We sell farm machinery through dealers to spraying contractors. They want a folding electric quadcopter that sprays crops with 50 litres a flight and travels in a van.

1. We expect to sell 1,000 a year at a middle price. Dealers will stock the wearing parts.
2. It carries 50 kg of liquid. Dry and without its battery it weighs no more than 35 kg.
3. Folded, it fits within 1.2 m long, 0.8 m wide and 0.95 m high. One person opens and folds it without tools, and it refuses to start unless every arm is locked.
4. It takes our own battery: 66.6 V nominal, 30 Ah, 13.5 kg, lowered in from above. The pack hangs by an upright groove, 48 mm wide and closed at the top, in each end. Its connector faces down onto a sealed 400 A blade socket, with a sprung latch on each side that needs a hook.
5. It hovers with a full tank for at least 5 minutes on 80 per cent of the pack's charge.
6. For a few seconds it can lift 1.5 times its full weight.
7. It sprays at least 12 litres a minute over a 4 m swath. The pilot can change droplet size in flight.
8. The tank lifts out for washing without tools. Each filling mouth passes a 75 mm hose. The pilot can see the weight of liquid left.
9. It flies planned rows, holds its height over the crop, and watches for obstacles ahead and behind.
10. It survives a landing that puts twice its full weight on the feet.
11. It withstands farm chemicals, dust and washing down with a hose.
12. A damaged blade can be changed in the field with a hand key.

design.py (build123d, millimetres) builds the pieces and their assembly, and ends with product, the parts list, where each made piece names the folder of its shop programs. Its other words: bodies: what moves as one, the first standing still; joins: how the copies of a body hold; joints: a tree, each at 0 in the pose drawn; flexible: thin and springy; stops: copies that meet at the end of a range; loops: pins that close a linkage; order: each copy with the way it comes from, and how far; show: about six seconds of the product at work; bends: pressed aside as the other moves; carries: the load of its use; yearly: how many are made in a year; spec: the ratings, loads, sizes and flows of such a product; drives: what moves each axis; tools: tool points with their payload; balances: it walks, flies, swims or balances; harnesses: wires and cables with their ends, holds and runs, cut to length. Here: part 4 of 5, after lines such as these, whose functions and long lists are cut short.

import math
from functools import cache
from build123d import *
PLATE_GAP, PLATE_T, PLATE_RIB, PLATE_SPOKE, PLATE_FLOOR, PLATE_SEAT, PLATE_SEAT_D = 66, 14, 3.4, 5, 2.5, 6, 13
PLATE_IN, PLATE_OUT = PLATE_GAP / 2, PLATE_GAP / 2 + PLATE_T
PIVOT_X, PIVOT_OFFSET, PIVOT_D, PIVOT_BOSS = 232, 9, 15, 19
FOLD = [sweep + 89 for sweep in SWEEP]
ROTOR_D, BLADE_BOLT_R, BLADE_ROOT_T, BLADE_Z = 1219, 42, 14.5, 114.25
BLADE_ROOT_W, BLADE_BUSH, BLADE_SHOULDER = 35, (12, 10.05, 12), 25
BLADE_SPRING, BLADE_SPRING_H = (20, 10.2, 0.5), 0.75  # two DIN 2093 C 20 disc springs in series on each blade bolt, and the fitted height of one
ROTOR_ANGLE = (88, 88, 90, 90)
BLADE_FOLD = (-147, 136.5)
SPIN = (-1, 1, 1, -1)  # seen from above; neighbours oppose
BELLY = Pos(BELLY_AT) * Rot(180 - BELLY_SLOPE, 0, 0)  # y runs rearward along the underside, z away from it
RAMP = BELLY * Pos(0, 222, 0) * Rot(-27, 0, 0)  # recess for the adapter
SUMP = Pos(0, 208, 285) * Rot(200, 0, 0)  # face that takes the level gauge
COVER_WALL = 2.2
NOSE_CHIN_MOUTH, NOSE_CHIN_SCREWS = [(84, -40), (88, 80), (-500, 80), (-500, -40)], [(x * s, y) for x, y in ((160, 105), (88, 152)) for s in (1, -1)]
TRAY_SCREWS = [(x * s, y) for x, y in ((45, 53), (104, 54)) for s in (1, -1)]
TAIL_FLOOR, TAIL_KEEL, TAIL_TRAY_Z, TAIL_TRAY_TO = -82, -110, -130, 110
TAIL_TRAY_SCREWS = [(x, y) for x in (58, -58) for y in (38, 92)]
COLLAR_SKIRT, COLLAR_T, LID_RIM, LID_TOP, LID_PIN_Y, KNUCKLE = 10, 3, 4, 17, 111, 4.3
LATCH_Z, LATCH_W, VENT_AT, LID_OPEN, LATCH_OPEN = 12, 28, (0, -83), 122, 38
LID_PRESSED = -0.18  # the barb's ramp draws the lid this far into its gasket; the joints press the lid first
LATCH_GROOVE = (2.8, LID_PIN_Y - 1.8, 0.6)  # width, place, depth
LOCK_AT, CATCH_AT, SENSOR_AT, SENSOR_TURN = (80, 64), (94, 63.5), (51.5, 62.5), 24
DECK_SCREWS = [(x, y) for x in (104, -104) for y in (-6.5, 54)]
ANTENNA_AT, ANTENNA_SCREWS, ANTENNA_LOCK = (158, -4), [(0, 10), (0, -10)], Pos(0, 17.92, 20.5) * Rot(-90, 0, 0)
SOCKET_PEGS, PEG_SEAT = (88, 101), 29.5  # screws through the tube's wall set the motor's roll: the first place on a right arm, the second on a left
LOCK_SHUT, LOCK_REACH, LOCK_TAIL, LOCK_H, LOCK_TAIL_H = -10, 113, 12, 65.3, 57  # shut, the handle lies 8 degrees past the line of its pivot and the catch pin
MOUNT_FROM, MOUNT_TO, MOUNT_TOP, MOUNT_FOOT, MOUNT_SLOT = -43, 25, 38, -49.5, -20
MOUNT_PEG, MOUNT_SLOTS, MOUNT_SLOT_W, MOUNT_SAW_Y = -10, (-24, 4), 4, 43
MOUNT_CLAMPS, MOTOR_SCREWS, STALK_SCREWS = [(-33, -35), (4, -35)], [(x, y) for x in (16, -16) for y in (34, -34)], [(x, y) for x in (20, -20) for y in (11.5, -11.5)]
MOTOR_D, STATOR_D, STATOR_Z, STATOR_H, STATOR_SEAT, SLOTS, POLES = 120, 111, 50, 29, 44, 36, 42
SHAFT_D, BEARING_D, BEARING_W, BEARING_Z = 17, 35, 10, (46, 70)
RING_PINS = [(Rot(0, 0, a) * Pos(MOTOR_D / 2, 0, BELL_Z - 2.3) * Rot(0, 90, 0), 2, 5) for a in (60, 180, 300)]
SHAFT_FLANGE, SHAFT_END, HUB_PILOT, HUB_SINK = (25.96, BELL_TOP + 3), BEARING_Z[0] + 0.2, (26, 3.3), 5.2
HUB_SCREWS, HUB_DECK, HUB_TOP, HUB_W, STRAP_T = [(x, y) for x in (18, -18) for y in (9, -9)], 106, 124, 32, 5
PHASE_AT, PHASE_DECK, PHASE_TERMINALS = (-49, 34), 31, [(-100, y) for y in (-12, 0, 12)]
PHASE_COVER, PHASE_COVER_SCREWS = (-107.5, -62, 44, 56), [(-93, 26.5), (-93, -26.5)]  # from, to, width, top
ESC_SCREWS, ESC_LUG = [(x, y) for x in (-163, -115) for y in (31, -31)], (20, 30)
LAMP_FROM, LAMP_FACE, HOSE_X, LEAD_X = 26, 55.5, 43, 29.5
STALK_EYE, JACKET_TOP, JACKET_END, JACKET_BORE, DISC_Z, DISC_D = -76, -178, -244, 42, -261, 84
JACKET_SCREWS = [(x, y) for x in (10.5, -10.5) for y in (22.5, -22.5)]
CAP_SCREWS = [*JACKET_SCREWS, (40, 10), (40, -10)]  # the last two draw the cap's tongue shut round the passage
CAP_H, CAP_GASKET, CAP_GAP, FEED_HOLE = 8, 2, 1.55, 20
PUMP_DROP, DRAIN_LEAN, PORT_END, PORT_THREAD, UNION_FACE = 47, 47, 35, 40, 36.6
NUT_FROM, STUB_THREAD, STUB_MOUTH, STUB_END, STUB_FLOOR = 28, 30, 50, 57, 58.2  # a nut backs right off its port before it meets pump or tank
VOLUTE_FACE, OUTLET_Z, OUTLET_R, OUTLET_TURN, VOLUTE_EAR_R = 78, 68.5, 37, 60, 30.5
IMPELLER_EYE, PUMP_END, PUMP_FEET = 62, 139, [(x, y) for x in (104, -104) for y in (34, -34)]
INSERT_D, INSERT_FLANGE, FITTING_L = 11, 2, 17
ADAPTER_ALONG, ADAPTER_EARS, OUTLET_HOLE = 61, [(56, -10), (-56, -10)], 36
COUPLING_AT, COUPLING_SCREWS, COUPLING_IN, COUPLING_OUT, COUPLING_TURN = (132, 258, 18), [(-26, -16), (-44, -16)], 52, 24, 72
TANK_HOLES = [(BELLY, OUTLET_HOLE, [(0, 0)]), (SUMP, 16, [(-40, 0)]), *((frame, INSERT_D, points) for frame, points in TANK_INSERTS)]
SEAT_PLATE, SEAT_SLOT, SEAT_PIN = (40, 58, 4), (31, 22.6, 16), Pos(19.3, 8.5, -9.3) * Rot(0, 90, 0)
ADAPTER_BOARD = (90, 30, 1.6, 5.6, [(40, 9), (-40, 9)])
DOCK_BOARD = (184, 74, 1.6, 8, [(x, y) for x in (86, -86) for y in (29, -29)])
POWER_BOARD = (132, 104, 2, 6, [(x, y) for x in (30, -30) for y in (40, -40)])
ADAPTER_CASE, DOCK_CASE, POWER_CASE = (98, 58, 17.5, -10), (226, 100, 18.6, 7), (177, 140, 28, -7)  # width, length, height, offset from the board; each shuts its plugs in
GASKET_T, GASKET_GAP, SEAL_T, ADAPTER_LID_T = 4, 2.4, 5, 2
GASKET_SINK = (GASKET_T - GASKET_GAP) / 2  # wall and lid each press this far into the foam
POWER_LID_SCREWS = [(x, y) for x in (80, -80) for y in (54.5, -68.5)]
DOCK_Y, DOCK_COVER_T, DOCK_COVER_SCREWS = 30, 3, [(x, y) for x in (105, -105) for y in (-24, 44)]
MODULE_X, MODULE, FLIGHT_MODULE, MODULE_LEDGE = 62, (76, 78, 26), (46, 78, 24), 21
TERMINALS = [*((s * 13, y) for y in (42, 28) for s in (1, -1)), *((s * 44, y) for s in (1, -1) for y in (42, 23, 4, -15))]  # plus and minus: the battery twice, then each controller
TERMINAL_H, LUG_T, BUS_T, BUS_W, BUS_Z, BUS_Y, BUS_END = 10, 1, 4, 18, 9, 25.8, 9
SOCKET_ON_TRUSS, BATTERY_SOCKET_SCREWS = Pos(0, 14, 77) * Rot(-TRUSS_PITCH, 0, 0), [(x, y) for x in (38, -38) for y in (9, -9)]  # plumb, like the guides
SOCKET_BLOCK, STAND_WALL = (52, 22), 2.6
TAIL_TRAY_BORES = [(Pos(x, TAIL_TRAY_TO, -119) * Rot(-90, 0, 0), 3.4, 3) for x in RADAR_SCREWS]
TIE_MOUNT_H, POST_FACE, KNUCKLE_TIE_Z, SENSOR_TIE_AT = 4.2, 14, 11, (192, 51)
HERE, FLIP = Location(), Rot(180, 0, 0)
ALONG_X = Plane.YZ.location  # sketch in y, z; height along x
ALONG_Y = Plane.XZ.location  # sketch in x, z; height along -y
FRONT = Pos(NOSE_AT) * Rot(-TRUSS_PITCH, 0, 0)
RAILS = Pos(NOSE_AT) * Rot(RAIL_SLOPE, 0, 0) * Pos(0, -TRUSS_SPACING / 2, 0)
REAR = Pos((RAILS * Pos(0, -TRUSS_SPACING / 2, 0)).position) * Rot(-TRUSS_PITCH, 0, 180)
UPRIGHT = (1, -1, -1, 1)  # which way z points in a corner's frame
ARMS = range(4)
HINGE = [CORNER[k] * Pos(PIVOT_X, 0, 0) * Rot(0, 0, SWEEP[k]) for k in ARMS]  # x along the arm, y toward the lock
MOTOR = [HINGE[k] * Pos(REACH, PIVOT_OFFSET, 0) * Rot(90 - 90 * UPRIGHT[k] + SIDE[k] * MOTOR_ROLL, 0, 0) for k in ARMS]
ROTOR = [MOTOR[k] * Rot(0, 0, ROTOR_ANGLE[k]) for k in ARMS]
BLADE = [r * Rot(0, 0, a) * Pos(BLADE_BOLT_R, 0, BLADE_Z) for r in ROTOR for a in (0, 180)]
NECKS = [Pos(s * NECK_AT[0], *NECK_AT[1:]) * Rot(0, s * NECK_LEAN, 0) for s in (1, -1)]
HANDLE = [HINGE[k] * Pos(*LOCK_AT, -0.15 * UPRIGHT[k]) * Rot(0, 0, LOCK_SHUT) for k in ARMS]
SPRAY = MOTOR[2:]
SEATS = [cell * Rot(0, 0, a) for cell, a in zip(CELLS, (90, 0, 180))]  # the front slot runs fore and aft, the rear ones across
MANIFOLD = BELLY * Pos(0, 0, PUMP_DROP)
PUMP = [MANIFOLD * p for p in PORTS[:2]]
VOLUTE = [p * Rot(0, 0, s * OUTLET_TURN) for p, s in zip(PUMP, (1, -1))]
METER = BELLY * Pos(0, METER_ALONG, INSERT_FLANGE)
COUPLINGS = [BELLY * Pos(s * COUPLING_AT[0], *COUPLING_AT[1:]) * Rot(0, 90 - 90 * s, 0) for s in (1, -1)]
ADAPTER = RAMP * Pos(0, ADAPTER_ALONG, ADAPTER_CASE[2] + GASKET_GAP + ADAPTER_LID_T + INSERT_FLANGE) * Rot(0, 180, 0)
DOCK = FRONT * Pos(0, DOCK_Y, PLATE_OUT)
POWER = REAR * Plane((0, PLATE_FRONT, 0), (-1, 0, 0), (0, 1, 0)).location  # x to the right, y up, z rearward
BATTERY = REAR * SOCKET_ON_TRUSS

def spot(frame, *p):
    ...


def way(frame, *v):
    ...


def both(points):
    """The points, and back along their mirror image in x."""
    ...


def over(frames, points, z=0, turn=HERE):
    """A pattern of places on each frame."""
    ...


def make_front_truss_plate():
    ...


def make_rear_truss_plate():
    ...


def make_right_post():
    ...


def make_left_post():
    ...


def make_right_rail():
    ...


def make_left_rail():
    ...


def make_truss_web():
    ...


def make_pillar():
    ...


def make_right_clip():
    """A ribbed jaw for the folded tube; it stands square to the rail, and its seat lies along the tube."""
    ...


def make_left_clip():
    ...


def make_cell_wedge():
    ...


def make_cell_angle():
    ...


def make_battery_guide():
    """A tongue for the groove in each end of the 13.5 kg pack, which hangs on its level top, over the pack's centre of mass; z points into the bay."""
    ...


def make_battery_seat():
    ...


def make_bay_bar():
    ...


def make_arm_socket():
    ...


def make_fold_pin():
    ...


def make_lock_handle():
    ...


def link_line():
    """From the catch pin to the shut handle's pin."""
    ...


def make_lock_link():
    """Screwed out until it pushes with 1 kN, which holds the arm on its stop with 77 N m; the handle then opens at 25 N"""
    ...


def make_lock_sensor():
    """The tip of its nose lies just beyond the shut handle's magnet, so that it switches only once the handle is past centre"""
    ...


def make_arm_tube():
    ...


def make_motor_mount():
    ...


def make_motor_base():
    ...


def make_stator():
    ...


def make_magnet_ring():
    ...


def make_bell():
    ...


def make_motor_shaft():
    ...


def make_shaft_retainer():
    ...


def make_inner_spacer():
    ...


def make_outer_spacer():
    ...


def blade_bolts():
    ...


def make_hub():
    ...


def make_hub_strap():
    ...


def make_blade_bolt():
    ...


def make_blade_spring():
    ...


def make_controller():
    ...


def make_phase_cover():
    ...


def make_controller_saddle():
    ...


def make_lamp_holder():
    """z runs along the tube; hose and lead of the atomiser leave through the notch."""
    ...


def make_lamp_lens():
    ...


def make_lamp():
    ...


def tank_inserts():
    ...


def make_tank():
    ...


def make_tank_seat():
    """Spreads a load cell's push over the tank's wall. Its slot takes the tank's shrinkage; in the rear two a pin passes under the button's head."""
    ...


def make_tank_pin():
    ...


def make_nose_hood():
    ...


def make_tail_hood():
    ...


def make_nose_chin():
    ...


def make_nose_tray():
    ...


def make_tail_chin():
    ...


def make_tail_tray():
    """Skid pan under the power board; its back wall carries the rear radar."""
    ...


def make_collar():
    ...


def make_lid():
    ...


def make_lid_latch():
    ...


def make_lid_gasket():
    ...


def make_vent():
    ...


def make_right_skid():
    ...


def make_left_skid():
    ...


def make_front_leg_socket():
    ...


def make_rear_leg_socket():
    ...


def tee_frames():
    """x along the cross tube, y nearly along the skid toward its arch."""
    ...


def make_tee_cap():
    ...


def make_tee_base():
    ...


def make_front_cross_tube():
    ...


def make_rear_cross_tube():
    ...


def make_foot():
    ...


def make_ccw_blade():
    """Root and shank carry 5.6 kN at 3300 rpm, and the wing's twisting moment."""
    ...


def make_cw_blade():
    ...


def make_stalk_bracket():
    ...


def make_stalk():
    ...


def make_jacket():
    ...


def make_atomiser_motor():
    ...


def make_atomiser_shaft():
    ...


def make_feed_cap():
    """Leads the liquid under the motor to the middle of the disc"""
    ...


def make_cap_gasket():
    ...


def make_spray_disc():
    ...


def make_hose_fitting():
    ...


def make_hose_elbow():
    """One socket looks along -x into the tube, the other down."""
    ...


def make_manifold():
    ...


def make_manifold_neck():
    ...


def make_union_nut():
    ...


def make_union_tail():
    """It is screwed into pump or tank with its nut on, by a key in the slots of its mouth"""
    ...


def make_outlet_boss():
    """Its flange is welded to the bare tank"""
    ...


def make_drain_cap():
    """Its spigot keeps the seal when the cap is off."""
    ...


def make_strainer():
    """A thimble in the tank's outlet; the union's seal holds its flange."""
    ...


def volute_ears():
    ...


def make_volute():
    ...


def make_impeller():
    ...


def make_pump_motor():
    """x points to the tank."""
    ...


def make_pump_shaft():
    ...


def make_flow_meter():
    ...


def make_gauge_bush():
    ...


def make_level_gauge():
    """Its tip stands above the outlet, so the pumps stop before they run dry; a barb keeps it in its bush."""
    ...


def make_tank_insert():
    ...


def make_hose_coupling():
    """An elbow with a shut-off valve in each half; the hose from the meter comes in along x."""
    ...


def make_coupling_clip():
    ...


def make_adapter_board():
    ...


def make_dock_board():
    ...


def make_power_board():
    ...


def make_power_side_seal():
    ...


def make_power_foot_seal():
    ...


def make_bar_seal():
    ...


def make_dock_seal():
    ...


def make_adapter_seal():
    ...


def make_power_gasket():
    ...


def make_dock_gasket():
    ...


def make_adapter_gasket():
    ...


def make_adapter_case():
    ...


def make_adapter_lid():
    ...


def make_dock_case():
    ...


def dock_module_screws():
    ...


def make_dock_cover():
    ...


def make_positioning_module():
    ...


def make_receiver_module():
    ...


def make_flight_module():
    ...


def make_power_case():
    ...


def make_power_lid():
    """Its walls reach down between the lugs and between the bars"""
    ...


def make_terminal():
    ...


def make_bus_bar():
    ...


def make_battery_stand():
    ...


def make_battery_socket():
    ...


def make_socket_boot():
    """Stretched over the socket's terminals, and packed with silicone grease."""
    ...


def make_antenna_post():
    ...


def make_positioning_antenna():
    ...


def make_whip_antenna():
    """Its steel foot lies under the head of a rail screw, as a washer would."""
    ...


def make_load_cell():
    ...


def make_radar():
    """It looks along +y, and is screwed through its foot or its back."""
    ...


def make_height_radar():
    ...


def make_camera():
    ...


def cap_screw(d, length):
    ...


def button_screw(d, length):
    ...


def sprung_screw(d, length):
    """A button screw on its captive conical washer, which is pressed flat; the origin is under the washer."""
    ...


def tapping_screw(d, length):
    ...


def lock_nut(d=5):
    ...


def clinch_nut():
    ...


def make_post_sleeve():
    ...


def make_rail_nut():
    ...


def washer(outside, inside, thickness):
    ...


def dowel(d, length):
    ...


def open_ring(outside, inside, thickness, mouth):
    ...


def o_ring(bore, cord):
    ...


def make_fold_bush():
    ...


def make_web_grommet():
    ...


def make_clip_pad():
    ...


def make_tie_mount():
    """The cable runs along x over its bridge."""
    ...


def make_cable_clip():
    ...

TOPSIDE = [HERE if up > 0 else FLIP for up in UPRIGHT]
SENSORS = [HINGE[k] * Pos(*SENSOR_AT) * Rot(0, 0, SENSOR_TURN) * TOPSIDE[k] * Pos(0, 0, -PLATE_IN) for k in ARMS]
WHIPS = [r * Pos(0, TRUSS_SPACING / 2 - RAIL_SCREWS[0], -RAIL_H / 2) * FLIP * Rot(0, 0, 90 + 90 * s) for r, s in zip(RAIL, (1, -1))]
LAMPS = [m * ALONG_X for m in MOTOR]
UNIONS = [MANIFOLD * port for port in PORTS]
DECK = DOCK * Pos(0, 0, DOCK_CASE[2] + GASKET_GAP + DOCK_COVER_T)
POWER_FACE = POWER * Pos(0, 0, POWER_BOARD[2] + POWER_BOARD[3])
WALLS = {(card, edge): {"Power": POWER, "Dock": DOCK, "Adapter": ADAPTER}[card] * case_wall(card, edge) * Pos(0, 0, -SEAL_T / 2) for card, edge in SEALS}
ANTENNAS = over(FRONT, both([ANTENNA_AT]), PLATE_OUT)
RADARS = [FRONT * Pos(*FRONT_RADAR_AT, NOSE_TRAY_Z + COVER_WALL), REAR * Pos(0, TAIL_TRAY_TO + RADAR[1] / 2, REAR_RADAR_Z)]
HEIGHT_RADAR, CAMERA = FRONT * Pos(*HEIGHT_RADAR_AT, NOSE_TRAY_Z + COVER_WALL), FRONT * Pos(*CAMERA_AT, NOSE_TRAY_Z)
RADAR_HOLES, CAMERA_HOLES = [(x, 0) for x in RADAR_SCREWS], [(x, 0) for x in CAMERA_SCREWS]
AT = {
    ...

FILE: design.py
    "Lock magnet": [HANDLE[k] * Pos(-LOCK_TAIL, 0) * TOPSIDE[k] * Pos(0, 0, -LOCK_TAIL_H / 2) for k in ARMS],
    "Lock sensor": SENSORS,
    "Sensor screw": over(SENSORS, [(0, 0)], -PLATE_SEAT, FLIP),
    "Arm tube": MOTOR,
    "Motor mount": MOTOR,
    "Mount screw": over([m * ALONG_Y for m in MOTOR], MOUNT_CLAMPS, 8),
    "Tube screw": [place * turn * Pos(0, 0, PEG_SEAT) for k in ARMS for place in (HINGE[k] * Pos(SOCKET_PEGS[k % 2], PIVOT_OFFSET), MOTOR[k] * Pos(MOUNT_PEG, 0) * ALONG_Y) for turn in (HERE, FLIP)],
    "Motor base": MOTOR,
    "Motor screw": over(MOTOR, MOTOR_SCREWS, MOUNT_TOP - 4, FLIP),
    "Stator": MOTOR,
    "Magnet ring": ROTOR,
    "Bearing outer ring": [m * Pos(0, 0, z) for m in MOTOR for z in BEARING_Z],
    "Bearing inner ring": [m * Pos(0, 0, z) for m in MOTOR for z in BEARING_Z],
    "Outer spacer": over(MOTOR, [(0, 0)], BEARING_Z[0] + BEARING_W),
    "Inner spacer": over(MOTOR, [(0, 0)], BEARING_Z[0] + BEARING_W),
    "Bearing circlip": over(MOTOR, [(0, 0)], BEARING_Z[0] - 1.55),
    "Bell": ROTOR,
    "Ring pin": [r * frame * FLIP for r in ROTOR for frame, _, _ in RING_PINS],
    "Motor shaft": ROTOR,
    "Shaft retainer": over(MOTOR, [(0, 0)], BEARING_Z[0] - 3),
    "Retainer screw": over(MOTOR, [(0, 0)], BEARING_Z[0] - 3, FLIP),
    "Hub": ROTOR,
    "Hub screw": over(ROTOR, HUB_SCREWS, HUB_DECK - HUB_SINK),
    "Hub strap": over(ROTOR, [(0, 0)], HUB_TOP),
    "CW blade": BLADE[:2] + BLADE[6:],
    "CCW blade": BLADE[2:6],
    "Blade bush": over(BLADE, [(0, 0)], -BLADE_BUSH[2] / 2),
    "Blade washer": [b * turn * Pos(0, 0, BLADE_ROOT_T / 2) for turn in (FLIP, HERE) for b in BLADE],
    "Blade spring": [b * Pos(0, 0, BLADE_ROOT_T / 2 + 1) * place for b in BLADE for place in (HERE, Pos(0, 0, 2 * BLADE_SPRING_H) * FLIP)],
    "Blade bolt": over(ROTOR, blade_bolts(), HUB_TOP + STRAP_T),
    "Controller": MOTOR,
    "Controller saddle": MOTOR,
    "Saddle screw": over(MOTOR, ESC_SCREWS, ESC_LUG[1]),
    "Phase screw": over(MOTOR, PHASE_TERMINALS, PHASE_DECK + LUG_T),
    "Phase cover": MOTOR,
    "Phase cover screw": over(MOTOR, PHASE_COVER_SCREWS, PHASE_DECK + COVER_WALL),
    "Lamp holder": LAMPS,
    "Lamp": over(LAMPS, [(0, 0)], LAMP_FACE),
    "Lamp lens": over(LAMPS, [(0, 0)], LAMP_FACE),
    "Stalk bracket": SPRAY,
    "Bracket screw": over(SPRAY, STALK_SCREWS, MOUNT_FOOT - 3.5, FLIP),
    "Stalk": SPRAY,
    "Stalk bolt": over([m * ALONG_X for m in SPRAY], [(0, STALK_EYE)], 14.3),
    "Stalk nut": over([m * ALONG_X for m in SPRAY], [(0, STALK_EYE)], -14.3, FLIP),
    "Jacket": SPRAY,
    "Jacket screw": over(SPRAY, JACKET_SCREWS, JACKET_TOP + 3),
    "Atomiser motor": SPRAY,
    "Atomiser shaft": SPRAY,
    "Cap gasket": over(SPRAY, [(0, 0)], JACKET_END - CAP_GASKET),
    "Feed cap": over(SPRAY, [(0, 0)], JACKET_END - CAP_GAP - CAP_H),
    "Cap screw": over(SPRAY, CAP_SCREWS, JACKET_END - CAP_GAP - CAP_H, FLIP),
    "Spray disc": over(SPRAY, [(0, 0)], DISC_Z),
    "Disc nut": over(SPRAY, [(0, 0)], DISC_Z, FLIP),
    "Hose elbow": over(SPRAY, [(HOSE_X, 0)]),
    "Drip stop": over(SPRAY, [(HOSE_X, 0)], JACKET_TOP),
    "Hose fitting": over([v * ALONG_X for v in VOLUTE], [(0, OUTLET_Z)], OUTLET_R),
    "Tank": [HERE],
    "Tank insert": tank_inserts(),
    "Tank screw": over(tank_inserts()[:-2], [(0, 0)], INSERT_FLANGE + 3),
    "Tank seat": SEATS,
    "Tank pin": [seat * SEAT_PIN for seat in SEATS[1:]],
    "Collar": NECKS,
    "Lid gasket": over(NECKS, [(0, 0)], COLLAR_T),
    "Lid": NECKS,
    "Lid pin": over([n * ALONG_X for n in NECKS], [(-LID_PIN_Y, LID_RIM)], -15),
    "Lid latch": over(NECKS, [(0, LID_PIN_Y)], LATCH_Z),
    "Latch pin": over([n * ALONG_X for n in NECKS], [(LID_PIN_Y, LATCH_Z)], -18),
    "Vent": over(NECKS, [VENT_AT], LID_TOP),
    "Manifold": [MANIFOLD],
    "Manifold neck": [MANIFOLD],
    "Union nut": UNIONS,
    "Union seal": over(UNIONS, [(0, 0)], PORT_END - 0.2),
    "Union tail": UNIONS[:3],
    "Tail seal": over(UNIONS[:3], [(0, 0)], STUB_FLOOR - 1.5),
    "Outlet boss": UNIONS[2:3],
    "Drain cap": UNIONS[3:],
    "Strainer": UNIONS[2:3],
    "Volute": VOLUTE,
    "Impeller": PUMP,
    "Pump motor": PUMP,
    "Pump shaft": PUMP,
    "Impeller nut": over(PUMP, [(0, 0)], IMPELLER_EYE, FLIP),
    "Pump seal": over(PUMP, [(0, 0)], VOLUTE_FACE + 0.78),
    "Pump screw": over(VOLUTE, volute_ears(), VOLUTE_FACE + 3),
    "Pump nut": over(VOLUTE, volute_ears(), OUTLET_Z, FLIP),
    "Flow meter": [METER],

    "Coupling clip": over(BELLY, both([(COUPLING_AT[0] + sum(x for x, _ in COUPLING_SCREWS) / 2, COUPLING_AT[1])]), COUPLING_AT[2]),
    "Hose coupling": COUPLINGS,
    "Gauge bush": over(SUMP, TANK_HOLES[1][2]),
    "Level gauge": over(SUMP, TANK_HOLES[1][2]),
    "Adapter case": [ADAPTER],
    "Adapter seal": [WALLS["Adapter", "-Y"]],
    "Adapter gasket": over(ADAPTER, [(0, 0)], ADAPTER_CASE[2] - GASKET_SINK),
    "Adapter lid": over(ADAPTER, [(0, 0)], ADAPTER_CASE[2] + GASKET_GAP),
    "Adapter screw": over(ADAPTER, ADAPTER_EARS, ADAPTER_CASE[2] - 3, FLIP),
    "Adapter board": over(ADAPTER, [(0, 0)], ADAPTER_BOARD[3]),
    "Adapter board screw": over(ADAPTER, ADAPTER_BOARD[4], ADAPTER_BOARD[2] + ADAPTER_BOARD[3]),
    "Dock case": [DOCK],
    "Dock seal": [WALLS["Dock", "+Y"]],
    "Dock gasket": over(DOCK, [(0, 0)], DOCK_CASE[2] - GASKET_SINK),
    "Dock board": over(DOCK, [(0, 0)], DOCK_BOARD[3]),
    "Board screw": over(DOCK, DOCK_BOARD[4], DOCK_BOARD[2] + DOCK_BOARD[3]),
    "Dock cover": over(DOCK, [(0, 0)], DOCK_CASE[2] + GASKET_GAP),
    "Cover screw": over(DECK, DOCK_COVER_SCREWS) + over(POWER, POWER_LID_SCREWS, POWER_CASE[2] + GASKET_GAP + COVER_WALL),
    "Deck screw": over(FRONT, DECK_SCREWS, PLATE_OUT + COVER_WALL) + over(REAR, DECK_SCREWS, PLATE_OUT + STAND_WALL),
    "Positioning module": over(DECK, [(MODULE_X, 0)]),
    "Flight module": [DECK],
    "Receiver module": over(DECK, [(-MODULE_X, 0)]),
    "Module screw": over(DECK, dock_module_screws(), MODULE_LEDGE),
    "Antenna post": ANTENNAS,
    "Antenna screw": over(ANTENNAS, ANTENNA_SCREWS, 2.5) + [post * ANTENNA_LOCK for post in ANTENNAS],
    "Positioning antenna": ANTENNAS,
    "Whip antenna": WHIPS,
    "Power case": [POWER],
    "Power side seal": [WALLS["Power", "+X"], WALLS["Power", "-X"]],
    "Power foot seal": [WALLS["Power", "-Y"]],
    "Bar seal": [WALLS["Power", "+Y"]],
    "Power gasket": over(POWER, [(0, 0)], POWER_CASE[2] - GASKET_SINK),
    "Power lid": over(POWER, [(0, 0)], POWER_CASE[2] + GASKET_GAP),
    "Power board": over(POWER, [(0, 0)], POWER_BOARD[3]),
    "Power screw": over(POWER_FACE, POWER_BOARD[4]),
    "Terminal": over(POWER_FACE, TERMINALS),
    "Terminal screw": over(POWER_FACE, TERMINALS[4:], TERMINAL_H + LUG_T),
    "Bus bar": over(REAR, [(x, 0) for x, _ in TERMINALS[:2]]),
    "Bar screw": over(POWER_FACE, TERMINALS[:4], TERMINAL_H + BUS_T),
    "Battery stand": [BATTERY],
    "Battery socket": [BATTERY],
    "Stand screw": over(BATTERY, BATTERY_SOCKET_SCREWS, -STAND_WALL, FLIP),
    "Socket screw": over(BATTERY, [(x, BUS_Y) for x, _ in TERMINALS[:2]], BUS_Z + BUS_T),
    "Socket boot": [BATTERY],
    "Radar": RADARS,
    "Height radar": [HEIGHT_RADAR],
    "Camera": [CAMERA],
    "Radar screw": over(CAMERA, CAMERA_HOLES, COVER_WALL) + over([RADARS[0], HEIGHT_RADAR], RADAR_HOLES, -COVER_WALL, FLIP) + [REAR * bore * Pos(0, 0, -2.6) * FLIP for bore, _, _ in TAIL_TRAY_BORES],
    "Nose hood": [HERE],
    "Nose chin": [FRONT],
    "Nose tray": [FRONT],
    "Tail hood": [HERE],
    "Tail chin": [REAR],
    "Tail tray": [REAR],
    "Chin screw": over(FRONT, NOSE_CHIN_SCREWS, COVER_WALL - PLATE_IN) + over(REAR, TAIL_TRAY_SCREWS, TAIL_KEEL + COVER_WALL),
    "Tray screw": over([FRONT, REAR], TRAY_SCREWS, -PLATE_OUT - 3, FLIP),
}


def copies(name, piece):
    return [place * piece for place in AT[name]]


if __name__ == "__main__":
    assembly = Compound(children=[
        *copies("Right rail", make_right_rail()),  # Right rail
        *copies("Left rail", make_left_rail()),  # Left rail
        *copies("Right post", make_right_post()),  # Right post
        *copies("Left post", make_left_post()),  # Left post
        *copies("Post sleeve", make_post_sleeve()),  # Post sleeve
        *copies("Rail screw", button_screw(6, 12)),  # Rail screw
        *copies("Front truss plate", make_front_truss_plate()),  # Front truss plate
        *copies("Rear truss plate", make_rear_truss_plate()),  # Rear truss plate
        *copies("Pillar", make_pillar()),  # Pillar
        *copies("Truss screw", cap_screw(6, 18)),  # Truss screw
        *copies("Truss web", make_truss_web()),  # Truss web
        *copies("Web grommet", make_web_grommet()),  # Web grommet
        *copies("Clinch nut", clinch_nut()),  # Clinch nut
        *copies("Web screw", cap_screw(4, 12)),  # Web screw
        *copies("Right clip", make_right_clip()),  # Right clip
        *copies("Left clip", make_left_clip()),  # Left clip
        *copies("Clip pad", make_clip_pad()),  # Clip pad
        *copies("Clip screw", button_screw(4, 12)),  # Clip screw
        *copies("Cell wedge", make_cell_wedge()),  # Cell wedge
        *copies("Cell angle", make_cell_angle()),  # Cell angle
        *copies("Load cell", make_load_cell()),  # Load cell
        *copies("Cell screw", button_screw(4, 10)),  # Cell screw
        *copies("Battery guide", make_battery_guide()),  # Battery guide
        *copies("Battery seat", make_battery_seat()),  # Battery seat
        *copies("Bay bar", make_bay_bar()),  # Bay bar
        *copies("Cable clip", make_cable_clip()),  # Cable clip
        *copies("Tie mount", make_tie_mount()),  # Tie mount
        *copies("Fitting screw", button_screw(4, 12)),  # Fitting screw
        *copies("Rail nut", make_rail_nut()),  # Rail nut
        *copies("Right skid", make_right_skid()),  # Right skid
        *copies("Left skid", make_left_skid()),  # Left skid
        *copies("Foot", make_foot()),  # Foot
        *copies("Front cross tube", make_front_cross_tube()),  # Front cross tube
        *copies("Rear cross tube", make_rear_cross_tube()),  # Rear cross tube
        *copies("Tee base", make_tee_base()),  # Tee base
        *copies("Tee cap", make_tee_cap()),  # Tee cap
        *copies("Tee screw", tapping_screw(2.9, 13)),  # Tee screw
        *copies("Front leg socket", make_front_leg_socket()),  # Front leg socket
        *copies("Rear leg socket", make_rear_leg_socket()),  # Rear leg socket
        *copies("Leg clamp screw", cap_screw(4, 14)),  # Leg clamp screw
        *copies("Leg bolt", cap_screw(5, 16)),  # Leg bolt
        *copies("Arm socket", make_arm_socket()),  # Arm socket
        *copies("Fold bush", make_fold_bush()),  # Fold bush
        *copies("Fold pin", make_fold_pin()),  # Fold pin
        *copies("Fold pin clip", open_ring(23, 12, 1.3, 10.2)),  # Fold pin clip
        *copies("Catch pin", dowel(6, 20)),  # Catch pin
        *copies("Socket bolt", cap_screw(5, 25)),  # Socket bolt
        *copies("Socket nut", lock_nut()),  # Socket nut
        *copies("Lock handle", make_lock_handle()),  # Lock handle
        *copies("Lock link", make_lock_link()),  # Lock link
        *copies("Link pin", dowel(6, 18)),  # Link pin
        *copies("Lock pin", dowel(8, 90)),  # Lock pin
        *copies("Lock washer", washer(16, 8.4, 0.5)),  # Lock washer
        *copies("Lock magnet", dowel(5, 3)),  # Lock magnet
        *copies("Lock sensor", make_lock_sensor()),  # Lock sensor
        *copies("Sensor screw", cap_screw(3, 10)),  # Sensor screw
        *copies("Arm tube", make_arm_tube()),  # Arm tube
        *copies("Motor mount", make_motor_mount()),  # Motor mount
        *copies("Mount screw", cap_screw(5, 16)),  # Mount screw
        *copies("Tube screw", button_screw(5, 8)),  # Tube screw
        *copies("Motor base", make_motor_base()),  # Motor base
        *copies("Motor screw", cap_screw(5, 12)),  # Motor screw
        *copies("Stator", make_stator()),  # Stator
        *copies("Magnet ring", make_magnet_ring()),  # Magnet ring
        *copies("Bearing outer ring", washer(BEARING_D, 22.9, BEARING_W)),  # Bearing outer ring
        *copies("Bearing inner ring", washer(22.8, SHAFT_D, BEARING_W)),  # Bearing inner ring
        *copies("Outer spacer", make_outer_spacer()),  # Outer spacer
        *copies("Inner spacer", make_inner_spacer()),  # Inner spacer
        *copies("Bearing circlip", open_ring(37, 30.4, 1.5, 8)),  # Bearing circlip
        *copies("Bell", make_bell()),  # Bell
        *copies("Ring pin", washer(2, 1.2, 4)),  # Ring pin
        *copies("Motor shaft", make_motor_shaft()),  # Motor shaft
        *copies("Shaft retainer", make_shaft_retainer()),  # Shaft retainer
        *copies("Retainer screw", button_screw(8, 16)),  # Retainer screw
        *copies("Hub", make_hub()),  # Hub
        *copies("Hub screw", cap_screw(5, 16)),  # Hub screw
        *copies("Hub strap", make_hub_strap()),  # Hub strap
        *copies("CW blade", make_cw_blade()),  # CW blade
        *copies("CCW blade", make_ccw_blade()),  # CCW blade
        *copies("Blade bush", washer(*BLADE_BUSH)),  # Blade bush
        *copies("Blade washer", washer(28, 10.2, 1)),  # Blade washer
        *copies("Blade spring", make_blade_spring()),  # Blade spring
        *copies("Blade bolt", make_blade_bolt()),  # Blade bolt
        *copies("Controller", make_controller()),  # Controller
        *copies("Controller saddle", make_controller_saddle()),  # Controller saddle
        *copies("Saddle screw", tapping_screw(4.2, 22)),  # Saddle screw
        *copies("Phase screw", sprung_screw(4, 6)),  # Phase screw
        *copies("Phase cover", make_phase_cover()),  # Phase cover
        *copies("Phase cover screw", button_screw(3, 8)),  # Phase cover screw
        *copies("Lamp holder", make_lamp_holder()),  # Lamp holder
        *copies("Lamp", make_lamp()),  # Lamp
        *copies("Lamp lens", make_lamp_lens()),  # Lamp lens
        *copies("Stalk bracket", make_stalk_bracket()),  # Stalk bracket
        *copies("Bracket screw", cap_screw(4, 10)),  # Bracket screw
        *copies("Stalk", make_stalk()),  # Stalk
        *copies("Stalk bolt", cap_screw(5, 35)),  # Stalk bolt
        *copies("Stalk nut", lock_nut()),  # Stalk nut
        *copies("Jacket", make_jacket()),  # Jacket
        *copies("Jacket screw", cap_screw(3, 10)),  # Jacket screw
        *copies("Atomiser motor", make_atomiser_motor()),  # Atomiser motor
        *copies("Atomiser shaft", make_atomiser_shaft()),  # Atomiser shaft
        *copies("Cap gasket", make_cap_gasket()),  # Cap gasket
        *copies("Feed cap", make_feed_cap()),  # Feed cap
        *copies("Cap screw", button_screw(3, 16)),  # Cap screw
        *copies("Spray disc", make_spray_disc()),  # Spray disc
        *copies("Disc nut", lock_nut()),  # Disc nut
        *copies("Hose elbow", make_hose_elbow()),  # Hose elbow
        *copies("Drip stop", make_hose_fitting()),  # Drip stop
        *copies("Hose fitting", make_hose_fitting()),  # Hose fitting
        *copies("Tank", make_tank()),  # Tank
        *copies("Tank insert", make_tank_insert()),  # Tank insert
        *copies("Tank screw", cap_screw(4, 10)),  # Tank screw
        *copies("Tank seat", make_tank_seat()),  # Tank seat
        *copies("Tank pin", make_tank_pin()),  # Tank pin
        *copies("Collar", make_collar()),  # Collar
        *copies("Lid gasket", make_lid_gasket()),  # Lid gasket
        *copies("Lid", make_lid()),  # Lid
        *copies("Lid pin", dowel(3, 30)),  # Lid pin
        *copies("Lid latch", make_lid_latch()),  # Lid latch
        *copies("Latch pin", dowel(3, 36)),  # Latch pin
        *copies("Vent", make_vent()),  # Vent
        *copies("Manifold", make_manifold()),  # Manifold
        *copies("Manifold neck", make_manifold_neck()),  # Manifold neck
        *copies("Union nut", make_union_nut()),  # Union nut
        *copies("Union seal", washer(37.5, 26, 2)),  # Union seal
        *copies("Union tail", make_union_tail()),  # Union tail
        *copies("Tail seal", washer(28, 24, 1.5)),  # Tail seal
        *copies("Outlet boss", make_outlet_boss()),  # Outlet boss
        *copies("Drain cap", make_drain_cap()),  # Drain cap
        *copies("Strainer", make_strainer()),  # Strainer
        *copies("Volute", make_volute()),  # Volute
        *copies("Impeller", make_impeller()),  # Impeller
        *copies("Pump motor", make_pump_motor()),  # Pump motor
        *copies("Pump shaft", make_pump_shaft()),  # Pump shaft
        *copies("Impeller nut", lock_nut()),  # Impeller nut
        *copies("Pump seal", o_ring(47, 2)),  # Pump seal
        *copies("Pump screw", cap_screw(3, 20)),  # Pump screw
        *copies("Pump nut", lock_nut(3)),  # Pump nut
        *copies("Flow meter", make_flow_meter()),  # Flow meter
        *copies("Coupling clip", make_coupling_clip()),  # Coupling clip
        *copies("Hose coupling", make_hose_coupling()),  # Hose coupling
        *copies("Gauge bush", make_gauge_bush()),  # Gauge bush
        *copies("Level gauge", make_level_gauge()),  # Level gauge
        *copies("Adapter case", make_adapter_case()),  # Adapter case
        *copies("Adapter seal", make_adapter_seal()),  # Adapter seal
        *copies("Adapter gasket", make_adapter_gasket()),  # Adapter gasket
        *copies("Adapter lid", make_adapter_lid()),  # Adapter lid
        *copies("Adapter screw", cap_screw(4, 12)),  # Adapter screw
        *copies("Adapter board", make_adapter_board()),  # Adapter board
        *copies("Adapter board screw", tapping_screw(2.2, 6)),  # Adapter board screw
        *copies("Dock case", make_dock_case()),  # Dock case
        *copies("Dock seal", make_dock_seal()),  # Dock seal
        *copies("Dock gasket", make_dock_gasket()),  # Dock gasket
        *copies("Dock board", make_dock_board()),  # Dock board
        *copies("Board screw", tapping_screw(2.9, 8)),  # Board screw
        *copies("Dock cover", make_dock_cover()),  # Dock cover
        *copies("Cover screw", tapping_screw(2.9, 9.5)),  # Cover screw
        *copies("Deck screw", cap_screw(4, 10)),  # Deck screw
        *copies("Positioning module", make_positioning_module()),  # Positioning module
        *copies("Flight module", make_flight_module()),  # Flight module
        *copies("Receiver module", make_receiver_module()),  # Receiver module
        *copies("Module screw", cap_screw(3, 25)),  # Module screw
        *copies("Antenna post", make_antenna_post()),  # Antenna post
        *copies("Antenna screw", cap_screw(3, 10)),  # Antenna screw
        *copies("Positioning antenna", make_positioning_antenna()),  # Positioning antenna
        *copies("Whip antenna", make_whip_antenna()),  # Whip antenna
        *copies("Power case", make_power_case()),  # Power case
        *copies("Power side seal", make_power_side_seal()),  # Power side seal
        *copies("Power foot seal", make_power_foot_seal()),  # Power foot seal
        *copies("Bar seal", make_bar_seal()),  # Bar seal
        *copies("Power gasket", make_power_gasket()),  # Power gasket
        *copies("Power lid", make_power_lid()),  # Power lid
        *copies("Power board", make_power_board()),  # Power board
        *copies("Power screw", cap_screw(4, 16)),  # Power screw
        *copies("Terminal", make_terminal()),  # Terminal
        *copies("Terminal screw", sprung_screw(5, 10)),  # Terminal screw
        *copies("Bus bar", make_bus_bar()),  # Bus bar
        *copies("Bar screw", sprung_screw(5, 12)),  # Bar screw
        *copies("Battery stand", make_battery_stand()),  # Battery stand
        *copies("Battery socket", make_battery_socket()),  # Battery socket
        *copies("Stand screw", button_screw(4, 10)),  # Stand screw
        *copies("Socket screw", sprung_screw(8, 14)),  # Socket screw
        *copies("Socket boot", make_socket_boot()),  # Socket boot
        *copies("Radar", make_radar()),  # Radar
        *copies("Height radar", make_height_radar()),  # Height radar
        *copies("Camera", make_camera()),  # Camera
        *copies("Radar screw", button_screw(3, 8)),  # Radar screw
        *copies("Nose hood", make_nose_hood()),  # Nose hood
        *copies("Nose chin", make_nose_chin()),  # Nose chin
        *copies("Nose tray", make_nose_tray()),  # Nose tray
        *copies("Tail hood", make_tail_hood()),  # Tail hood
        *copies("Tail chin", make_tail_chin()),  # Tail chin
        *copies("Tail tray", make_tail_tray()),  # Tail tray
        *copies("Chin screw", tapping_screw(3.5, 13)),  # Chin screw
        *copies("Tray screw", cap_screw(4, 12)),  # Tray screw
    ])


# The product

BLACK, GREY, LID_GREY, CARBON = "#1e1e23 plastic", "#77758b plastic", "#33333b plastic", "#2c2c33 plastic"
ANODISED, POWDER = "#23232b anodised", "#1e1e23 paint"
ARM_NAMES, SIDES = ("front right", "front left", "rear right", "rear left"), ("right", "left")


def xyz(vector):
    return [round(v, 5) for v in vector]


def thread(male, d, pitch, z0, z1, frame=HERE):
    return {"male": male, "d": d, "pitch": pitch, "from": xyz(spot(frame, 0, 0, z0)), "to": xyz(spot(frame, 0, 0, z1))}


def tapped(d, pitch, points, z0, z1, frame=HERE):
    return [thread(False, d, pitch, z0, z1, place) for place in over(frame, points)]


def every(*pieces):
    return [f"{piece}-{i + 1}" for piece in pieces for i in range(len(AT[piece]))]


def share(k, count, *pieces):
    """The copies that belong to the k-th of count like assemblies."""
    return [name for piece in pieces for n in [len(AT[piece]) // count] for name in every(piece)[k * n:(k + 1) * n]]


def place_of(name):
    piece, _, number = name.rpartition("-")
    return AT[piece][int(number) - 1]


def put(names, axis=(0, 0, 1), travel=40, frame=None):
    """A step for each direction: the copies come along an axis of their own, or of the frame."""
    steps = {}
    for name in [names] if isinstance(names, str) else names:
        steps.setdefault(tuple(xyz(way(place_of(name) if frame is None else frame, *axis))), []).append(name)
    return [{"put": group, "from": list(direction), "travel": travel} for direction, group in steps.items()]


def aside(name, first, *steps):
    return [{"group": name, "steps": [{"put": [first] if isinstance(first, str) else first}, *(step for some in steps for step in some)]}]


def pairs(a, b, how):
    """Joins each copy of a to its copy of b."""
    a, b = (every(x) if isinstance(x, str) else x for x in (a, b))
    return [[name, b[i * len(b) // len(a)], how] for i, name in enumerate(a)]


def hinge(name, on, frame, axis=(0, 0, 1), **more):
    return {"name": name, "type": "hinge", "on": on, "moves": name, "at": xyz(frame.position), "axis": xyz(way(frame, *axis)), **more}


UP, DOWN, OUT, IN, AHEAD, BEHIND = (0, 0, 1), (0, 0, -1), (1, 0, 0), (-1, 0, 0), (0, 1, 0), (0, -1, 0)
BLADES = every("CW blade")[:2] + every("CCW blade") + every("CW blade")[2:]
PLATE_COPIES, RAIL_COPIES = every("Front truss plate", "Rear truss plate"), every("Right rail", "Left rail")
POST_COPIES, CLIP_COPIES = ([f"{SIDES[k % 2].title()} {piece}-{k // 2 + 1}" for k in ARMS] for piece in ("post", "clip"))


def stowed(k):
    """Hub turned and blades laid along the arm, ready to fold."""
    arm, up = ARM_NAMES[k], UPRIGHT[k]
    near, far = -53 * up, 130 * up
    return {f"{arm} rotor": 90 - 45 * up - ROTOR_ANGLE[k], f"{arm} blade 1": far if up > 0 else near, f"{arm} blade 2": near if up > 0 else far}


def toggle(fold):
    """How far the link has swung out of its handle when the arm is folded by this angle."""
    link = link_line().length

    def knee(angle):
        span = (spot(Rot(0, 0, -angle), *CATCH_AT) - Vector(LOCK_AT)).length
        return math.degrees(math.acos((LOCK_REACH ** 2 + link ** 2 - span ** 2) / (2 * LOCK_REACH * link)))

    return round(knee(0) + knee(fold), 2)


bodies, joints, loops, stops, drives = {"frame": []}, [], [], [], []
for k, arm in enumerate(ARM_NAMES):
    n = k + 1
    bodies[f"{arm} arm"] = share(k, 4, "Arm socket", "Fold bush", "Catch pin", "Socket bolt", "Socket nut", "Arm tube", "Motor mount", "Mount screw", "Tube screw", "Motor base", "Motor screw", "Stator",
                                 "Bearing outer ring", "Outer spacer", "Bearing circlip", "Controller", "Controller saddle", "Saddle screw", "Phase screw", "Phase cover", "Phase cover screw",
                                 "Lamp holder", "Lamp", "Lamp lens")
    bodies[f"{arm} lock"], bodies[f"{arm} link"] = share(k, 4, "Lock handle", "Lock magnet", "Link pin"), [f"Lock link-{n}"]
    bodies[f"{arm} rotor"] = share(k, 4, "Bell", "Magnet ring", "Ring pin", "Motor shaft", "Bearing inner ring", "Inner spacer", "Shaft retainer", "Retainer screw", "Hub", "Hub screw", "Hub strap",
                                   "Blade spring", "Blade bolt") + share(k, 8, "Blade washer") + share(k + 4, 8, "Blade washer")
    joints += [hinge(f"{arm} lock", "frame", HANDLE[k]), hinge(f"{arm} arm", "frame", HINGE[k], DOWN),  # handle, link and arm move as one linkage
               hinge(f"{arm} link", f"{arm} lock", HANDLE[k] * Pos(LOCK_REACH, 0), range=[0, toggle(FOLD[k])], after=stowed(k), holds_by="hand"),  # free between dead centre and clip
               hinge(f"{arm} rotor", f"{arm} arm", MOTOR[k] * Pos(0, 0, STATOR_Z))]
    loops.append({"between": [f"{arm} link", f"{arm} arm"], "at": xyz(spot(HINGE[k], *CATCH_AT)), "axis": xyz(way(HINGE[k], *UP))})
    stops += [{"joint": f"{arm} link", "at": 0, "between": [f"Lock handle-{n}", f"Arm tube-{n}"]},
              {"joint": f"{arm} link", "at": toggle(FOLD[k]), "between": [f"Arm tube-{n}", CLIP_COPIES[k]]}]
    drives.append({"joint": f"{arm} rotor", "by": [f"Stator-{n}", f"Magnet ring-{n}"], "rated": 14, "peak": 23, "speed": 24000})  # unloaded; the blades hold it to 3300 rpm
    for i in (2 * k, 2 * k + 1):
        blade = f"{arm} blade {i % 2 + 1}"
        bodies[blade] = [BLADES[i], f"Blade bush-{i + 1}"]
        joints.append(hinge(blade, f"{arm} rotor", BLADE[i], range=sorted(SPIN[k] * a for a in BLADE_FOLD), holds_by=[f"Blade washer-{i + 9}", BLADES[i]]))
        stops += [{"joint": blade, "at": SPIN[k] * a, "between": [BLADES[i], f"{piece}-{n}"]} for a, piece in zip(BLADE_FOLD, ("Hub", "Hub strap"))]
for j, side in enumerate(SIDES):
    n = j + 1
    bodies[f"rear {side} arm"] += share(j, 2, "Stalk bracket", "Bracket screw", "Stalk", "Stalk bolt", "Stalk nut", "Jacket", "Jacket screw", "Atomiser motor", "Cap gasket", "Feed cap",
                                        "Cap screw", "Hose elbow", "Drip stop")
    bodies |= {f"{side} disc": share(j, 2, "Atomiser shaft", "Spray disc", "Disc nut"), f"{side} pump": share(j, 2, "Pump shaft", "Impeller", "Impeller nut"),
               f"{side} lid": share(j, 2, "Lid", "Latch pin", "Vent"), f"{side} latch": [f"Lid latch-{n}"]}
    joints += [hinge(f"{side} disc", f"rear {side} arm", SPRAY[j] * Pos(0, 0, JACKET_END)), hinge(f"{side} pump", "frame", PUMP[j] * Pos(0, 0, VOLUTE_FACE)),
               hinge(f"{side} lid", "frame", NECKS[j] * Pos(0, -LID_PIN_Y, LID_RIM), OUT, range=[LID_PRESSED, LID_OPEN], after={f"{side} latch": LATCH_OPEN}, holds_by=[f"Lid latch-{n}", f"Collar-{n}"]),
               hinge(f"{side} latch", f"{side} lid", AT["Lid latch"][j], OUT, range=[0, LATCH_OPEN], after={f"{side} lid": LID_PRESSED}, holds_by=[f"Lid latch-{n}", f"Collar-{n}"])]
    stops += [{"joint": f"{side} lid", "at": LID_OPEN, "between": [f"Lid-{n}", f"Collar-{n}"]}, {"joint": f"{side} latch", "at": LATCH_OPEN, "between": [f"Lid latch-{n}", f"Lid-{n}"]}]
    drives += [{"joint": f"{side} disc", "by": [f"Atomiser motor-{n}", f"Atomiser shaft-{n}"], "rated": 0.3, "peak": 0.35, "speed": 84000},
               {"joint": f"{side} pump", "by": [f"Pump motor-{n}", f"Pump shaft-{n}"], "rated": 0.04, "peak": 0.08, "speed": 36000}]

joins = [
    *pairs(every("Clinch nut")[:8], "Truss web", "press"), *pairs(every("Clinch nut", "Web grommet")[8:], ["Truss web-1"], "press"), *pairs("Clip pad", CLIP_COPIES, "glue"),
    *([f"Fold pin-{2 * k + i + 1}", PLATE_COPIES[k // 2 * 2 + (i if UPRIGHT[k] > 0 else 1 - i)], "press"] for k in ARMS for i in (0, 1)),
    *pairs("Lock pin", PLATE_COPIES[::2], "press"), *pairs("Lock pin", PLATE_COPIES[1::2], "press"), *pairs("Link pin", "Lock handle", "press"),
    *pairs(POST_COPIES, RAIL_COPIES * 2, "glue"), *pairs("Post sleeve", POST_COPIES, "press"), *pairs("Blade bush", BLADES, "press"), *pairs("Battery seat", "Battery guide", "glue"),
    *pairs(every("Tie mount")[:6], POST_COPIES + POST_COPIES[2:], "glue"), *pairs(every("Tie mount")[6:], PLATE_COPIES[1::2], "glue"),
    *([nut, RAIL_COPIES[place_of(nut).position.X < 0], "crimp"] for nut in every("Rail nut")),  # upset blind
    *pairs("Tank pin", every("Tank seat")[1:], "snap"), *pairs("Hose coupling", "Coupling clip", "snap"),
    *pairs("Lock magnet", "Lock handle", "glue"), *pairs("Fold bush", "Arm socket", "press"), *pairs("Catch pin", "Arm socket", "press"),
    *pairs("Arm socket", "Arm tube", "clamp"), *pairs("Motor mount", "Arm tube", "clamp"), *pairs("Controller saddle", "Arm tube", "clamp"),
    *pairs("Stator", "Motor base", "glue"), *pairs("Bearing outer ring", "Motor base", "press"), *pairs("Motor shaft", "Bell", "press"),
    *pairs("Magnet ring", "Bell", "press"), *pairs("Ring pin", "Bell", "press"),  # the roll pins are drawn closed, as they sit
    *pairs("Lamp holder", "Arm tube", "glue"), *pairs("Lamp", "Lamp holder", "glue"), *pairs("Lamp lens", "Lamp holder", "glue"), *pairs("Hose elbow", every("Lamp holder")[2:], "glue"),  # silicone, which peels for service
    *pairs("Foot", every("Right skid", "Left skid"), "press"), *pairs("Lid gasket", "Collar", "press"), ["Union seal-4", "Drain cap-1", "press"],  # stretched on
    *pairs("Atomiser motor", "Jacket", "glue"), *pairs("Tee base", every("Right skid", "Left skid"), "clamp"),
    *pairs("Tee cap", every("Front cross tube", "Rear cross tube") * 2, "clamp"), *pairs(every("Front leg socket", "Rear leg socket"), every("Right skid", "Left skid") * 2, "clamp"),
    *pairs(every("Collar", "Outlet boss", "Tank seat", "Tank insert"), "Tank", "weld"), *pairs("Gauge bush", "Tank", "press"), *pairs("Level gauge", "Gauge bush", "press"),
    *pairs("Lid pin", "Collar", "press"), *pairs("Latch pin", "Lid", "press"), *pairs("Vent", "Lid", "press"), *pairs("Manifold neck", "Manifold", "weld"),
    *pairs(every("Nose hood", "Tail hood"), PLATE_COPIES[::2], "snap"), *pairs("Terminal", "Power board", "solder"), *pairs("Tank seat", "Load cell", "rests"),
    *pairs(every("Power side seal", "Power foot seal", "Bar seal", "Power gasket"), "Power case", "glue"), *pairs(every("Dock seal", "Dock gasket"), "Dock case", "glue"),
    *pairs(every("Adapter seal", "Adapter gasket"), "Adapter case", "glue"), *pairs("Socket boot", "Battery socket", "press")]

def build_frame():
    steps = []
    for j, side in enumerate(SIDES):
        steps += aside(f"{side} rail", f"{side.title()} rail-1", put(POST_COPIES[j], AHEAD, 70, RAILS), put(POST_COPIES[j + 2], BEHIND, 70, RAILS),
                       put(f"Whip antenna-{j + 1}"), put(share(j, 4, "Rail screw") + share(j + 2, 4, "Rail screw")),
                       put(share(j, 4, "Post sleeve") + share(j + 2, 4, "Post sleeve"), travel=10))
    nuts = every("Clinch nut")
    steps += aside("front web", "Truss web-1", put(nuts[:4] + nuts[8:] + ["Web grommet-1"], travel=8)) + aside("rear web", "Truss web-2", put(nuts[4:8], travel=8))
    steps += [{"put": ["Front truss plate-2"]}] + put(["@right rail", "@left rail"], UP, 60, FRONT) + put("Rear truss plate-2") + put(every("Tie mount"), travel=10)
    steps += put(["@front web", "@rear web", *every("Pillar", "Lock sensor")], UP, 90, FRONT) + put(PLATE_COPIES[::2])
    return steps + put(every("Truss screw", "Sensor screw", "Rail nut") + every("Web screw")[:8])


def build_gear():
    steps = []
    for j, side in enumerate(SIDES):
        skid = f"{side.title()} skid-1"
        steps += aside(f"{side} skid", skid, [{"put": share(j, 2, "Foot"), "along": skid}], put(share(j, 2, "Front leg socket", "Rear leg socket"), DOWN, 70),
                       put(share(j, 4, "Leg clamp screw") + share(j + 2, 4, "Leg clamp screw")))
    steps += put(["@right skid", "@left skid"], DOWN, 40, FRONT) + [step for bolt in every("Leg bolt") for step in put(bolt, travel=30)]
    bases, caps = every("Tee base"), every("Tee cap")
    steps += put(bases[:2], DOWN) + put(caps[2:]) + put("Front cross tube-1", frame=tee_frames()[0]) + put("Rear cross tube-1", frame=tee_frames()[1])
    return steps + put(caps[:2]) + put(bases[2:], DOWN) + put(every("Tee screw"))


def build_arm(k):
    def mine(*pieces):
        return share(k, 4, *pieces)

    def spray(*pieces):
        return share(k - 2, 2, *pieces)

    arm, m = ARM_NAMES[k], MOTOR[k]
    lower, upper = zip(mine("Bearing outer ring"), mine("Bearing inner ring"))
    steps = aside(f"{arm} bell", mine("Bell"), put(mine("Motor shaft"), UP, 60), put(mine("Magnet ring"), DOWN, 60), put(mine("Ring pin"), DOWN))
    steps += aside(f"{arm} motor", mine("Motor base"), put(upper, DOWN, 50), put(mine("Outer spacer", "Inner spacer"), DOWN), put(lower, DOWN), put(mine("Bearing circlip"), DOWN),
                   put(mine("Stator"), UP, 60), put(f"@{arm} bell", UP, 60, m), put(mine("Shaft retainer"), DOWN), put(mine("Retainer screw")), put(mine("Motor mount"), DOWN), put(mine("Motor screw")))
    steps += aside(f"{arm} socket", mine("Arm socket"), put(mine("Fold bush")), put(mine("Lock link"), AHEAD), put(mine("Catch pin")))
    nozzle = []
    if k > 1:
        steps += aside(f"{arm} atomiser", spray("Jacket"), put(spray("Atomiser motor", "Atomiser shaft"), UP, 100), put(spray("Drip stop")), put(spray("Cap gasket"), DOWN),
                       put(spray("Feed cap"), DOWN), put(spray("Cap screw")), put(spray("Spray disc"), DOWN), put(spray("Disc nut")), put(spray("Stalk")), put(spray("Jacket screw")))
        nozzle = [put(spray("Stalk bracket"), DOWN), put(spray("Bracket screw")), put(f"@{arm} atomiser", DOWN, 40, m), put(spray("Stalk bolt")), put(spray("Stalk nut")), put(spray("Hose elbow"), OUT)]
    steps += aside(f"{arm} arm", mine("Arm tube"), put(f"@{arm} socket", IN, 90, m), put(f"@{arm} motor", OUT, 130, m), put(mine("Tube screw")), put(mine("Socket bolt", "Mount screw")), put(mine("Socket nut")),
                   put(mine("Controller"), UP, 100), put(mine("Controller saddle"), DOWN, 60), put(mine("Saddle screw", "Phase screw")), put(mine("Phase cover")), put(mine("Phase cover screw")),
                   *nozzle, put(mine("Lamp holder")), put(mine("Lamp")), put(mine("Lamp lens")))
    steps += put(f"@{arm} arm", (1, -0.2, 0), 140, HINGE[k]) + put(mine("Fold pin")) + put(mine("Fold pin clip"), IN, 16)
    steps += aside(f"{arm} handle", mine("Lock handle"), put(mine("Lock magnet"), DOWN)) + put(f"@{arm} handle", AHEAD, 60, HANDLE[k])
    return steps + put(mine("Lock washer"), OUT) + put(mine("Lock pin", "Link pin"), UP, 100, FRONT)


def build_electronics():
    fittings, cell_screws, radar_screws = every("Fitting screw"), every("Cell screw"), every("Radar screw")
    steps = aside("front cell", "Cell angle-1", put("Load cell-1"), put(cell_screws[:2])) + put("@front cell", BEHIND, 40, FRONT) + put(every("Web screw")[8:], travel=15)
    for j, side in enumerate(SIDES):
        steps += aside(f"{side} cell", f"Cell wedge-{j + 1}", put(f"Load cell-{j + 2}"), put(share(j + 1, 3, "Cell screw"))) + put(f"@{side} cell", UP, 40, RAILS)
    steps += put(every("Battery guide", "Cable clip")) + put("Bay bar-1", UP, 70) + put(fittings) + put(every("Battery seat"))
    steps += put(CLIP_COPIES, OUT) + put(every("Clip screw"), travel=12) + put(every("Clip pad"), DOWN, 10)
    steps += aside("power board", "Power board-1", put(every("Terminal"))) + put("Power case-1") + put("@power board", frame=POWER) + put(every("Power screw"))
    steps += put(every("Power side seal", "Power foot seal"), AHEAD) + aside("stand", "Battery stand-1", put("Battery socket-1"), put(every("Stand screw"))) + put("@stand", frame=REAR)
    steps += put(every("Dock case", "Antenna post")) + put(every("Deck screw") + every("Antenna screw")[:4]) + put(every("Dock board", "Positioning antenna")) + put("Dock seal-1", AHEAD)
    steps += put(every("Board screw") + every("Antenna screw")[4:]) + aside("bars", "Bar seal-1", put(every("Bus bar"), travel=60)) + put("@bars", AHEAD, 40, BATTERY)
    steps += put(every("Bar screw", "Socket screw", "Terminal screw")) + put("Socket boot-1")
    steps += aside("nose", "Nose tray-1", put("Camera-1", DOWN), put(radar_screws[:2]), put("Height radar-1"), put("Nose chin-1"), put(share(0, 2, "Chin screw")),
                   put("Radar-1", UP, 150), put(radar_screws[2:6], travel=10))
    steps += aside("tail", "Tail tray-1", put("Radar-2", AHEAD), put(radar_screws[6:]), put("Tail chin-1"), put(share(1, 2, "Chin screw")))
    return steps


def build_tank():
    steps = []
    for n in (1, 2, 3):
        steps += aside(f"union {n}", f"Union tail-{n}", put(f"Union nut-{n}"))
    for j, side in enumerate(SIDES):
        n = j + 1
        steps += aside(f"{side} pump drive", share(j, 2, "Pump motor", "Pump shaft"), put(share(j, 2, "Impeller", "Pump seal"), DOWN), put(f"Impeller nut-{n}"))
        steps += aside(f"{side} pump", f"Volute-{n}", put(f"Tail seal-{n}", DOWN), put(f"@{side} pump drive", frame=PUMP[j]), put(share(j, 2, "Pump screw"), travel=80),
                       put(share(j, 2, "Pump nut")), put(f"@union {n}", DOWN, frame=PUMP[j]), put(f"Hose fitting-{n}"))
    steps += aside("adapter", "Adapter case-1", put("Adapter board-1"), put(every("Adapter board screw")), put("Adapter seal-1", AHEAD), put("Adapter gasket-1"))
    steps += aside("pumps", "Manifold-1", put("Manifold neck-1", DOWN), put(every("Union seal")), put("@right pump", frame=PUMP[0]), put("@left pump", frame=PUMP[1]), put("Drain cap-1"), put("Union nut-4"))
    latches = [{"put": [name], "path": [xyz(way(neck, *DOWN) * LATCH_GROOVE[2]), xyz(way(neck, *AHEAD) * 40)]} for name, neck in zip(every("Lid latch"), NECKS)]
    steps += aside("tank", "Tank-1", put(every("Tank insert")), put(every("Collar")), put(every("Outlet boss", "Tank seat"), DOWN), put("Tail seal-3", DOWN), put("@union 3", frame=BELLY),
                   put("Strainer-1", DOWN, 80), put(every("Gauge bush", "Lid gasket")), put(every("Level gauge", "Lid")), latches, put(every("Lid pin", "Latch pin", "Vent")),
                   put(["@pumps", *every("Flow meter", "Coupling clip")], frame=BELLY), put("Adapter lid-1", frame=RAMP), put("@adapter", frame=RAMP),
                   put(every("Tank screw", "Adapter screw")), put(every("Hose coupling"), frame=BELLY))
    return steps + put("@tank", UP, 520, HERE) + put(every("Tank pin"), travel=50)


def close_up():
    steps = put("Power gasket-1") + put("Power lid-1") + put(share(1, 2, "Cover screw"))
    steps += put("@nose", AHEAD, 80, FRONT) + put("@tail", DOWN, 140, REAR) + put(share(0, 2, "Tray screw"), travel=50) + put(share(1, 2, "Tray screw"), travel=110)
    steps += put("Dock gasket-1") + put("Dock cover-1") + put(share(0, 2, "Cover screw")) + put(every("Positioning module", "Flight module", "Receiver module")) + put(every("Module screw"))
    steps += put(["Nose hood-1", "Tail hood-1"], UP, 140)
    washers, springs = every("Blade washer"), every("Blade spring")
    steps += put(every("Hub")) + put(every("Hub screw")) + put(washers[:8], DOWN)
    for i, (blade, bush) in enumerate(zip(BLADES, every("Blade bush"))):
        steps += aside(f"blade {i + 1}", blade, put(bush)) + put(f"@blade {i + 1}", frame=BLADE[i])
    return steps + put(washers[8:]) + put(springs[::2]) + put(springs[1::2], DOWN) + put(every("Hub strap")) + put(every("Blade bolt"))


# Wiring
# VBAT: 66.6 V (18 cells), 229 A in loaded hover and 600 A for seconds, from the battery socket through 72 mm2 bars to two 250 A terminals a pole;
#   the battery's own switch and fuse cut every drive.
#   4 rotor motors: each its controller, 53 A (146 peak) on two AWG8 leads; the controller feeds the arm's lamp. Each has its own PWM throttle line from the
#   flight module, backed up by a CAN bus that only the controllers share; spray gear and sensors are on the other bus.
#   2 atomisers with their own drivers: 7.5 A each, 10 A fuses, 13 A leads and plugs. 2 pumps with their own drivers: 3 A fuse, tank cable, 1.6 A fuses on the adapter board.
#   Every fuse is ceramic, 5.3 x 16, and breaks 1500 A at 250 V DC.
# +12V: 1 A converter on the power board, through the trunk to flight module and receiver; +5V: 2 A converter on the dock board for the positioning module.
# +12V_SENSOR: second 1 A converter. Radars, load cells and flow meter answer on CAN, the camera on its own pairs to the receiver;
#   the four lock sensors and the level switch pull inputs of the flight module low. Each has the lead that bears its name.
FREE_LENGTHS = {f"{arm} phase {net}": [36] for arm in ARM_NAMES for net in "UVW"} | {
    "front right lamp": [170], "front right arm": [62, 63, 675, 752, 78, 33, 65, 33, 75, 19.5], "front right lock": [61, 220, 17], "front left lamp": [170],
    "front left arm": [62, 63, 675, 770, 72, 33, 65, 33, 75, 19.5], "front left lock": [61, 235, 17], "rear right lamp": [170], "rear right atomiser": [1050, 125, 10.5],
    "rear right arm": [62, 63, 675, 110, 33, 115, 33, 105, 19.5], "rear right lock": [58, 130, 19.5], "rear left lamp": [170], "rear left atomiser": [1060, 125, 10.5],
    "rear left arm": [62, 63, 684, 110, 33, 115, 33, 105, 19.5], "rear left lock": [58, 130, 19.5], "right pump hose": [108], "right meter hose": [91],
    "right arm hose": [240, 900], "right nozzle hose": [131], "right pump": [190, 85, 15.3], "right load cell": [105, 265, 19.5], "right whip": [100, 385], "left pump hose": [108],
    "left meter hose": [91], "left arm hose": [240, 900], "left nozzle hose": [131], "left pump": [190, 85, 15.3], "left load cell": [105, 265, 19.5], "left whip": [100, 200],
    "trunk": [21.4, 155, 175, 130, 130, 130, 190, 185, 16.4], "tank": [16.3, 155, 175, 69], "tank tail": [135, 80, 15.3], "flow meter": [47, 21], "level gauge": [280, 85, 21],
    "front load cell": [95, 160, 17], "front radar": [85, 17], "height radar": [135, 17], "camera": [145, 17], "rear radar": [95, 22], "right aerial": [55], "left aerial": [315]}
CORE_COLOURS = ("red", "black", "white", "yellow", "green", "blue", "brown", "grey", "pink", "violet", "orange", "white-green", "white-blue", "white-brown")
harnesses = []


class Zone:
    """Places for wiring in a frame, mirrored to suit its side."""

    def __init__(self, frame, across=1, up=1):
        self.frame, self.signs = frame, (across, 1, up)

    def at(self, *p, kind=spot):
        return [round(v, 3) for v in kind(self.frame, *(s * v for s, v in zip(self.signs, p)))]

    def via(self, *points):
        return [self.at(*p) for p in points]

    def end(self, copy, at, out, by="lead", **more):
        return {"on": copy, "by": by, "at": self.at(*at), "out": self.at(*out, kind=way), **more}

    def hold(self, at, along, **how):
        return {**how, "at": self.at(*at), "along": self.at(*along, kind=way)}


def harness(name, after, ends, holds, runs, braided=(), **contents):
    """Each end or hold of a run is followed by its free length; braided: the holds at which covered runs end."""
    lengths = iter(FREE_LENGTHS.get(name, ()))
    runs = [[item for stop in run[:-1] for item in ([stop, next(lengths, 0)] if isinstance(stop, str) else [stop])] + run[-1:] for run in runs]
    runs = [{"via": run, "cover": "braid"} if run[-1] in braided else run for run in runs]
    harnesses.append({"name": name, "after": after, "ends": ends, "holds": holds, "runs": runs, **contents})


def tied(number, bundle, beside=0):
    return Zone(AT["Tie mount"][number - 1]).hold((0, beside, TIE_MOUNT_H + bundle / 2), OUT, tie=f"Tie mount-{number}")
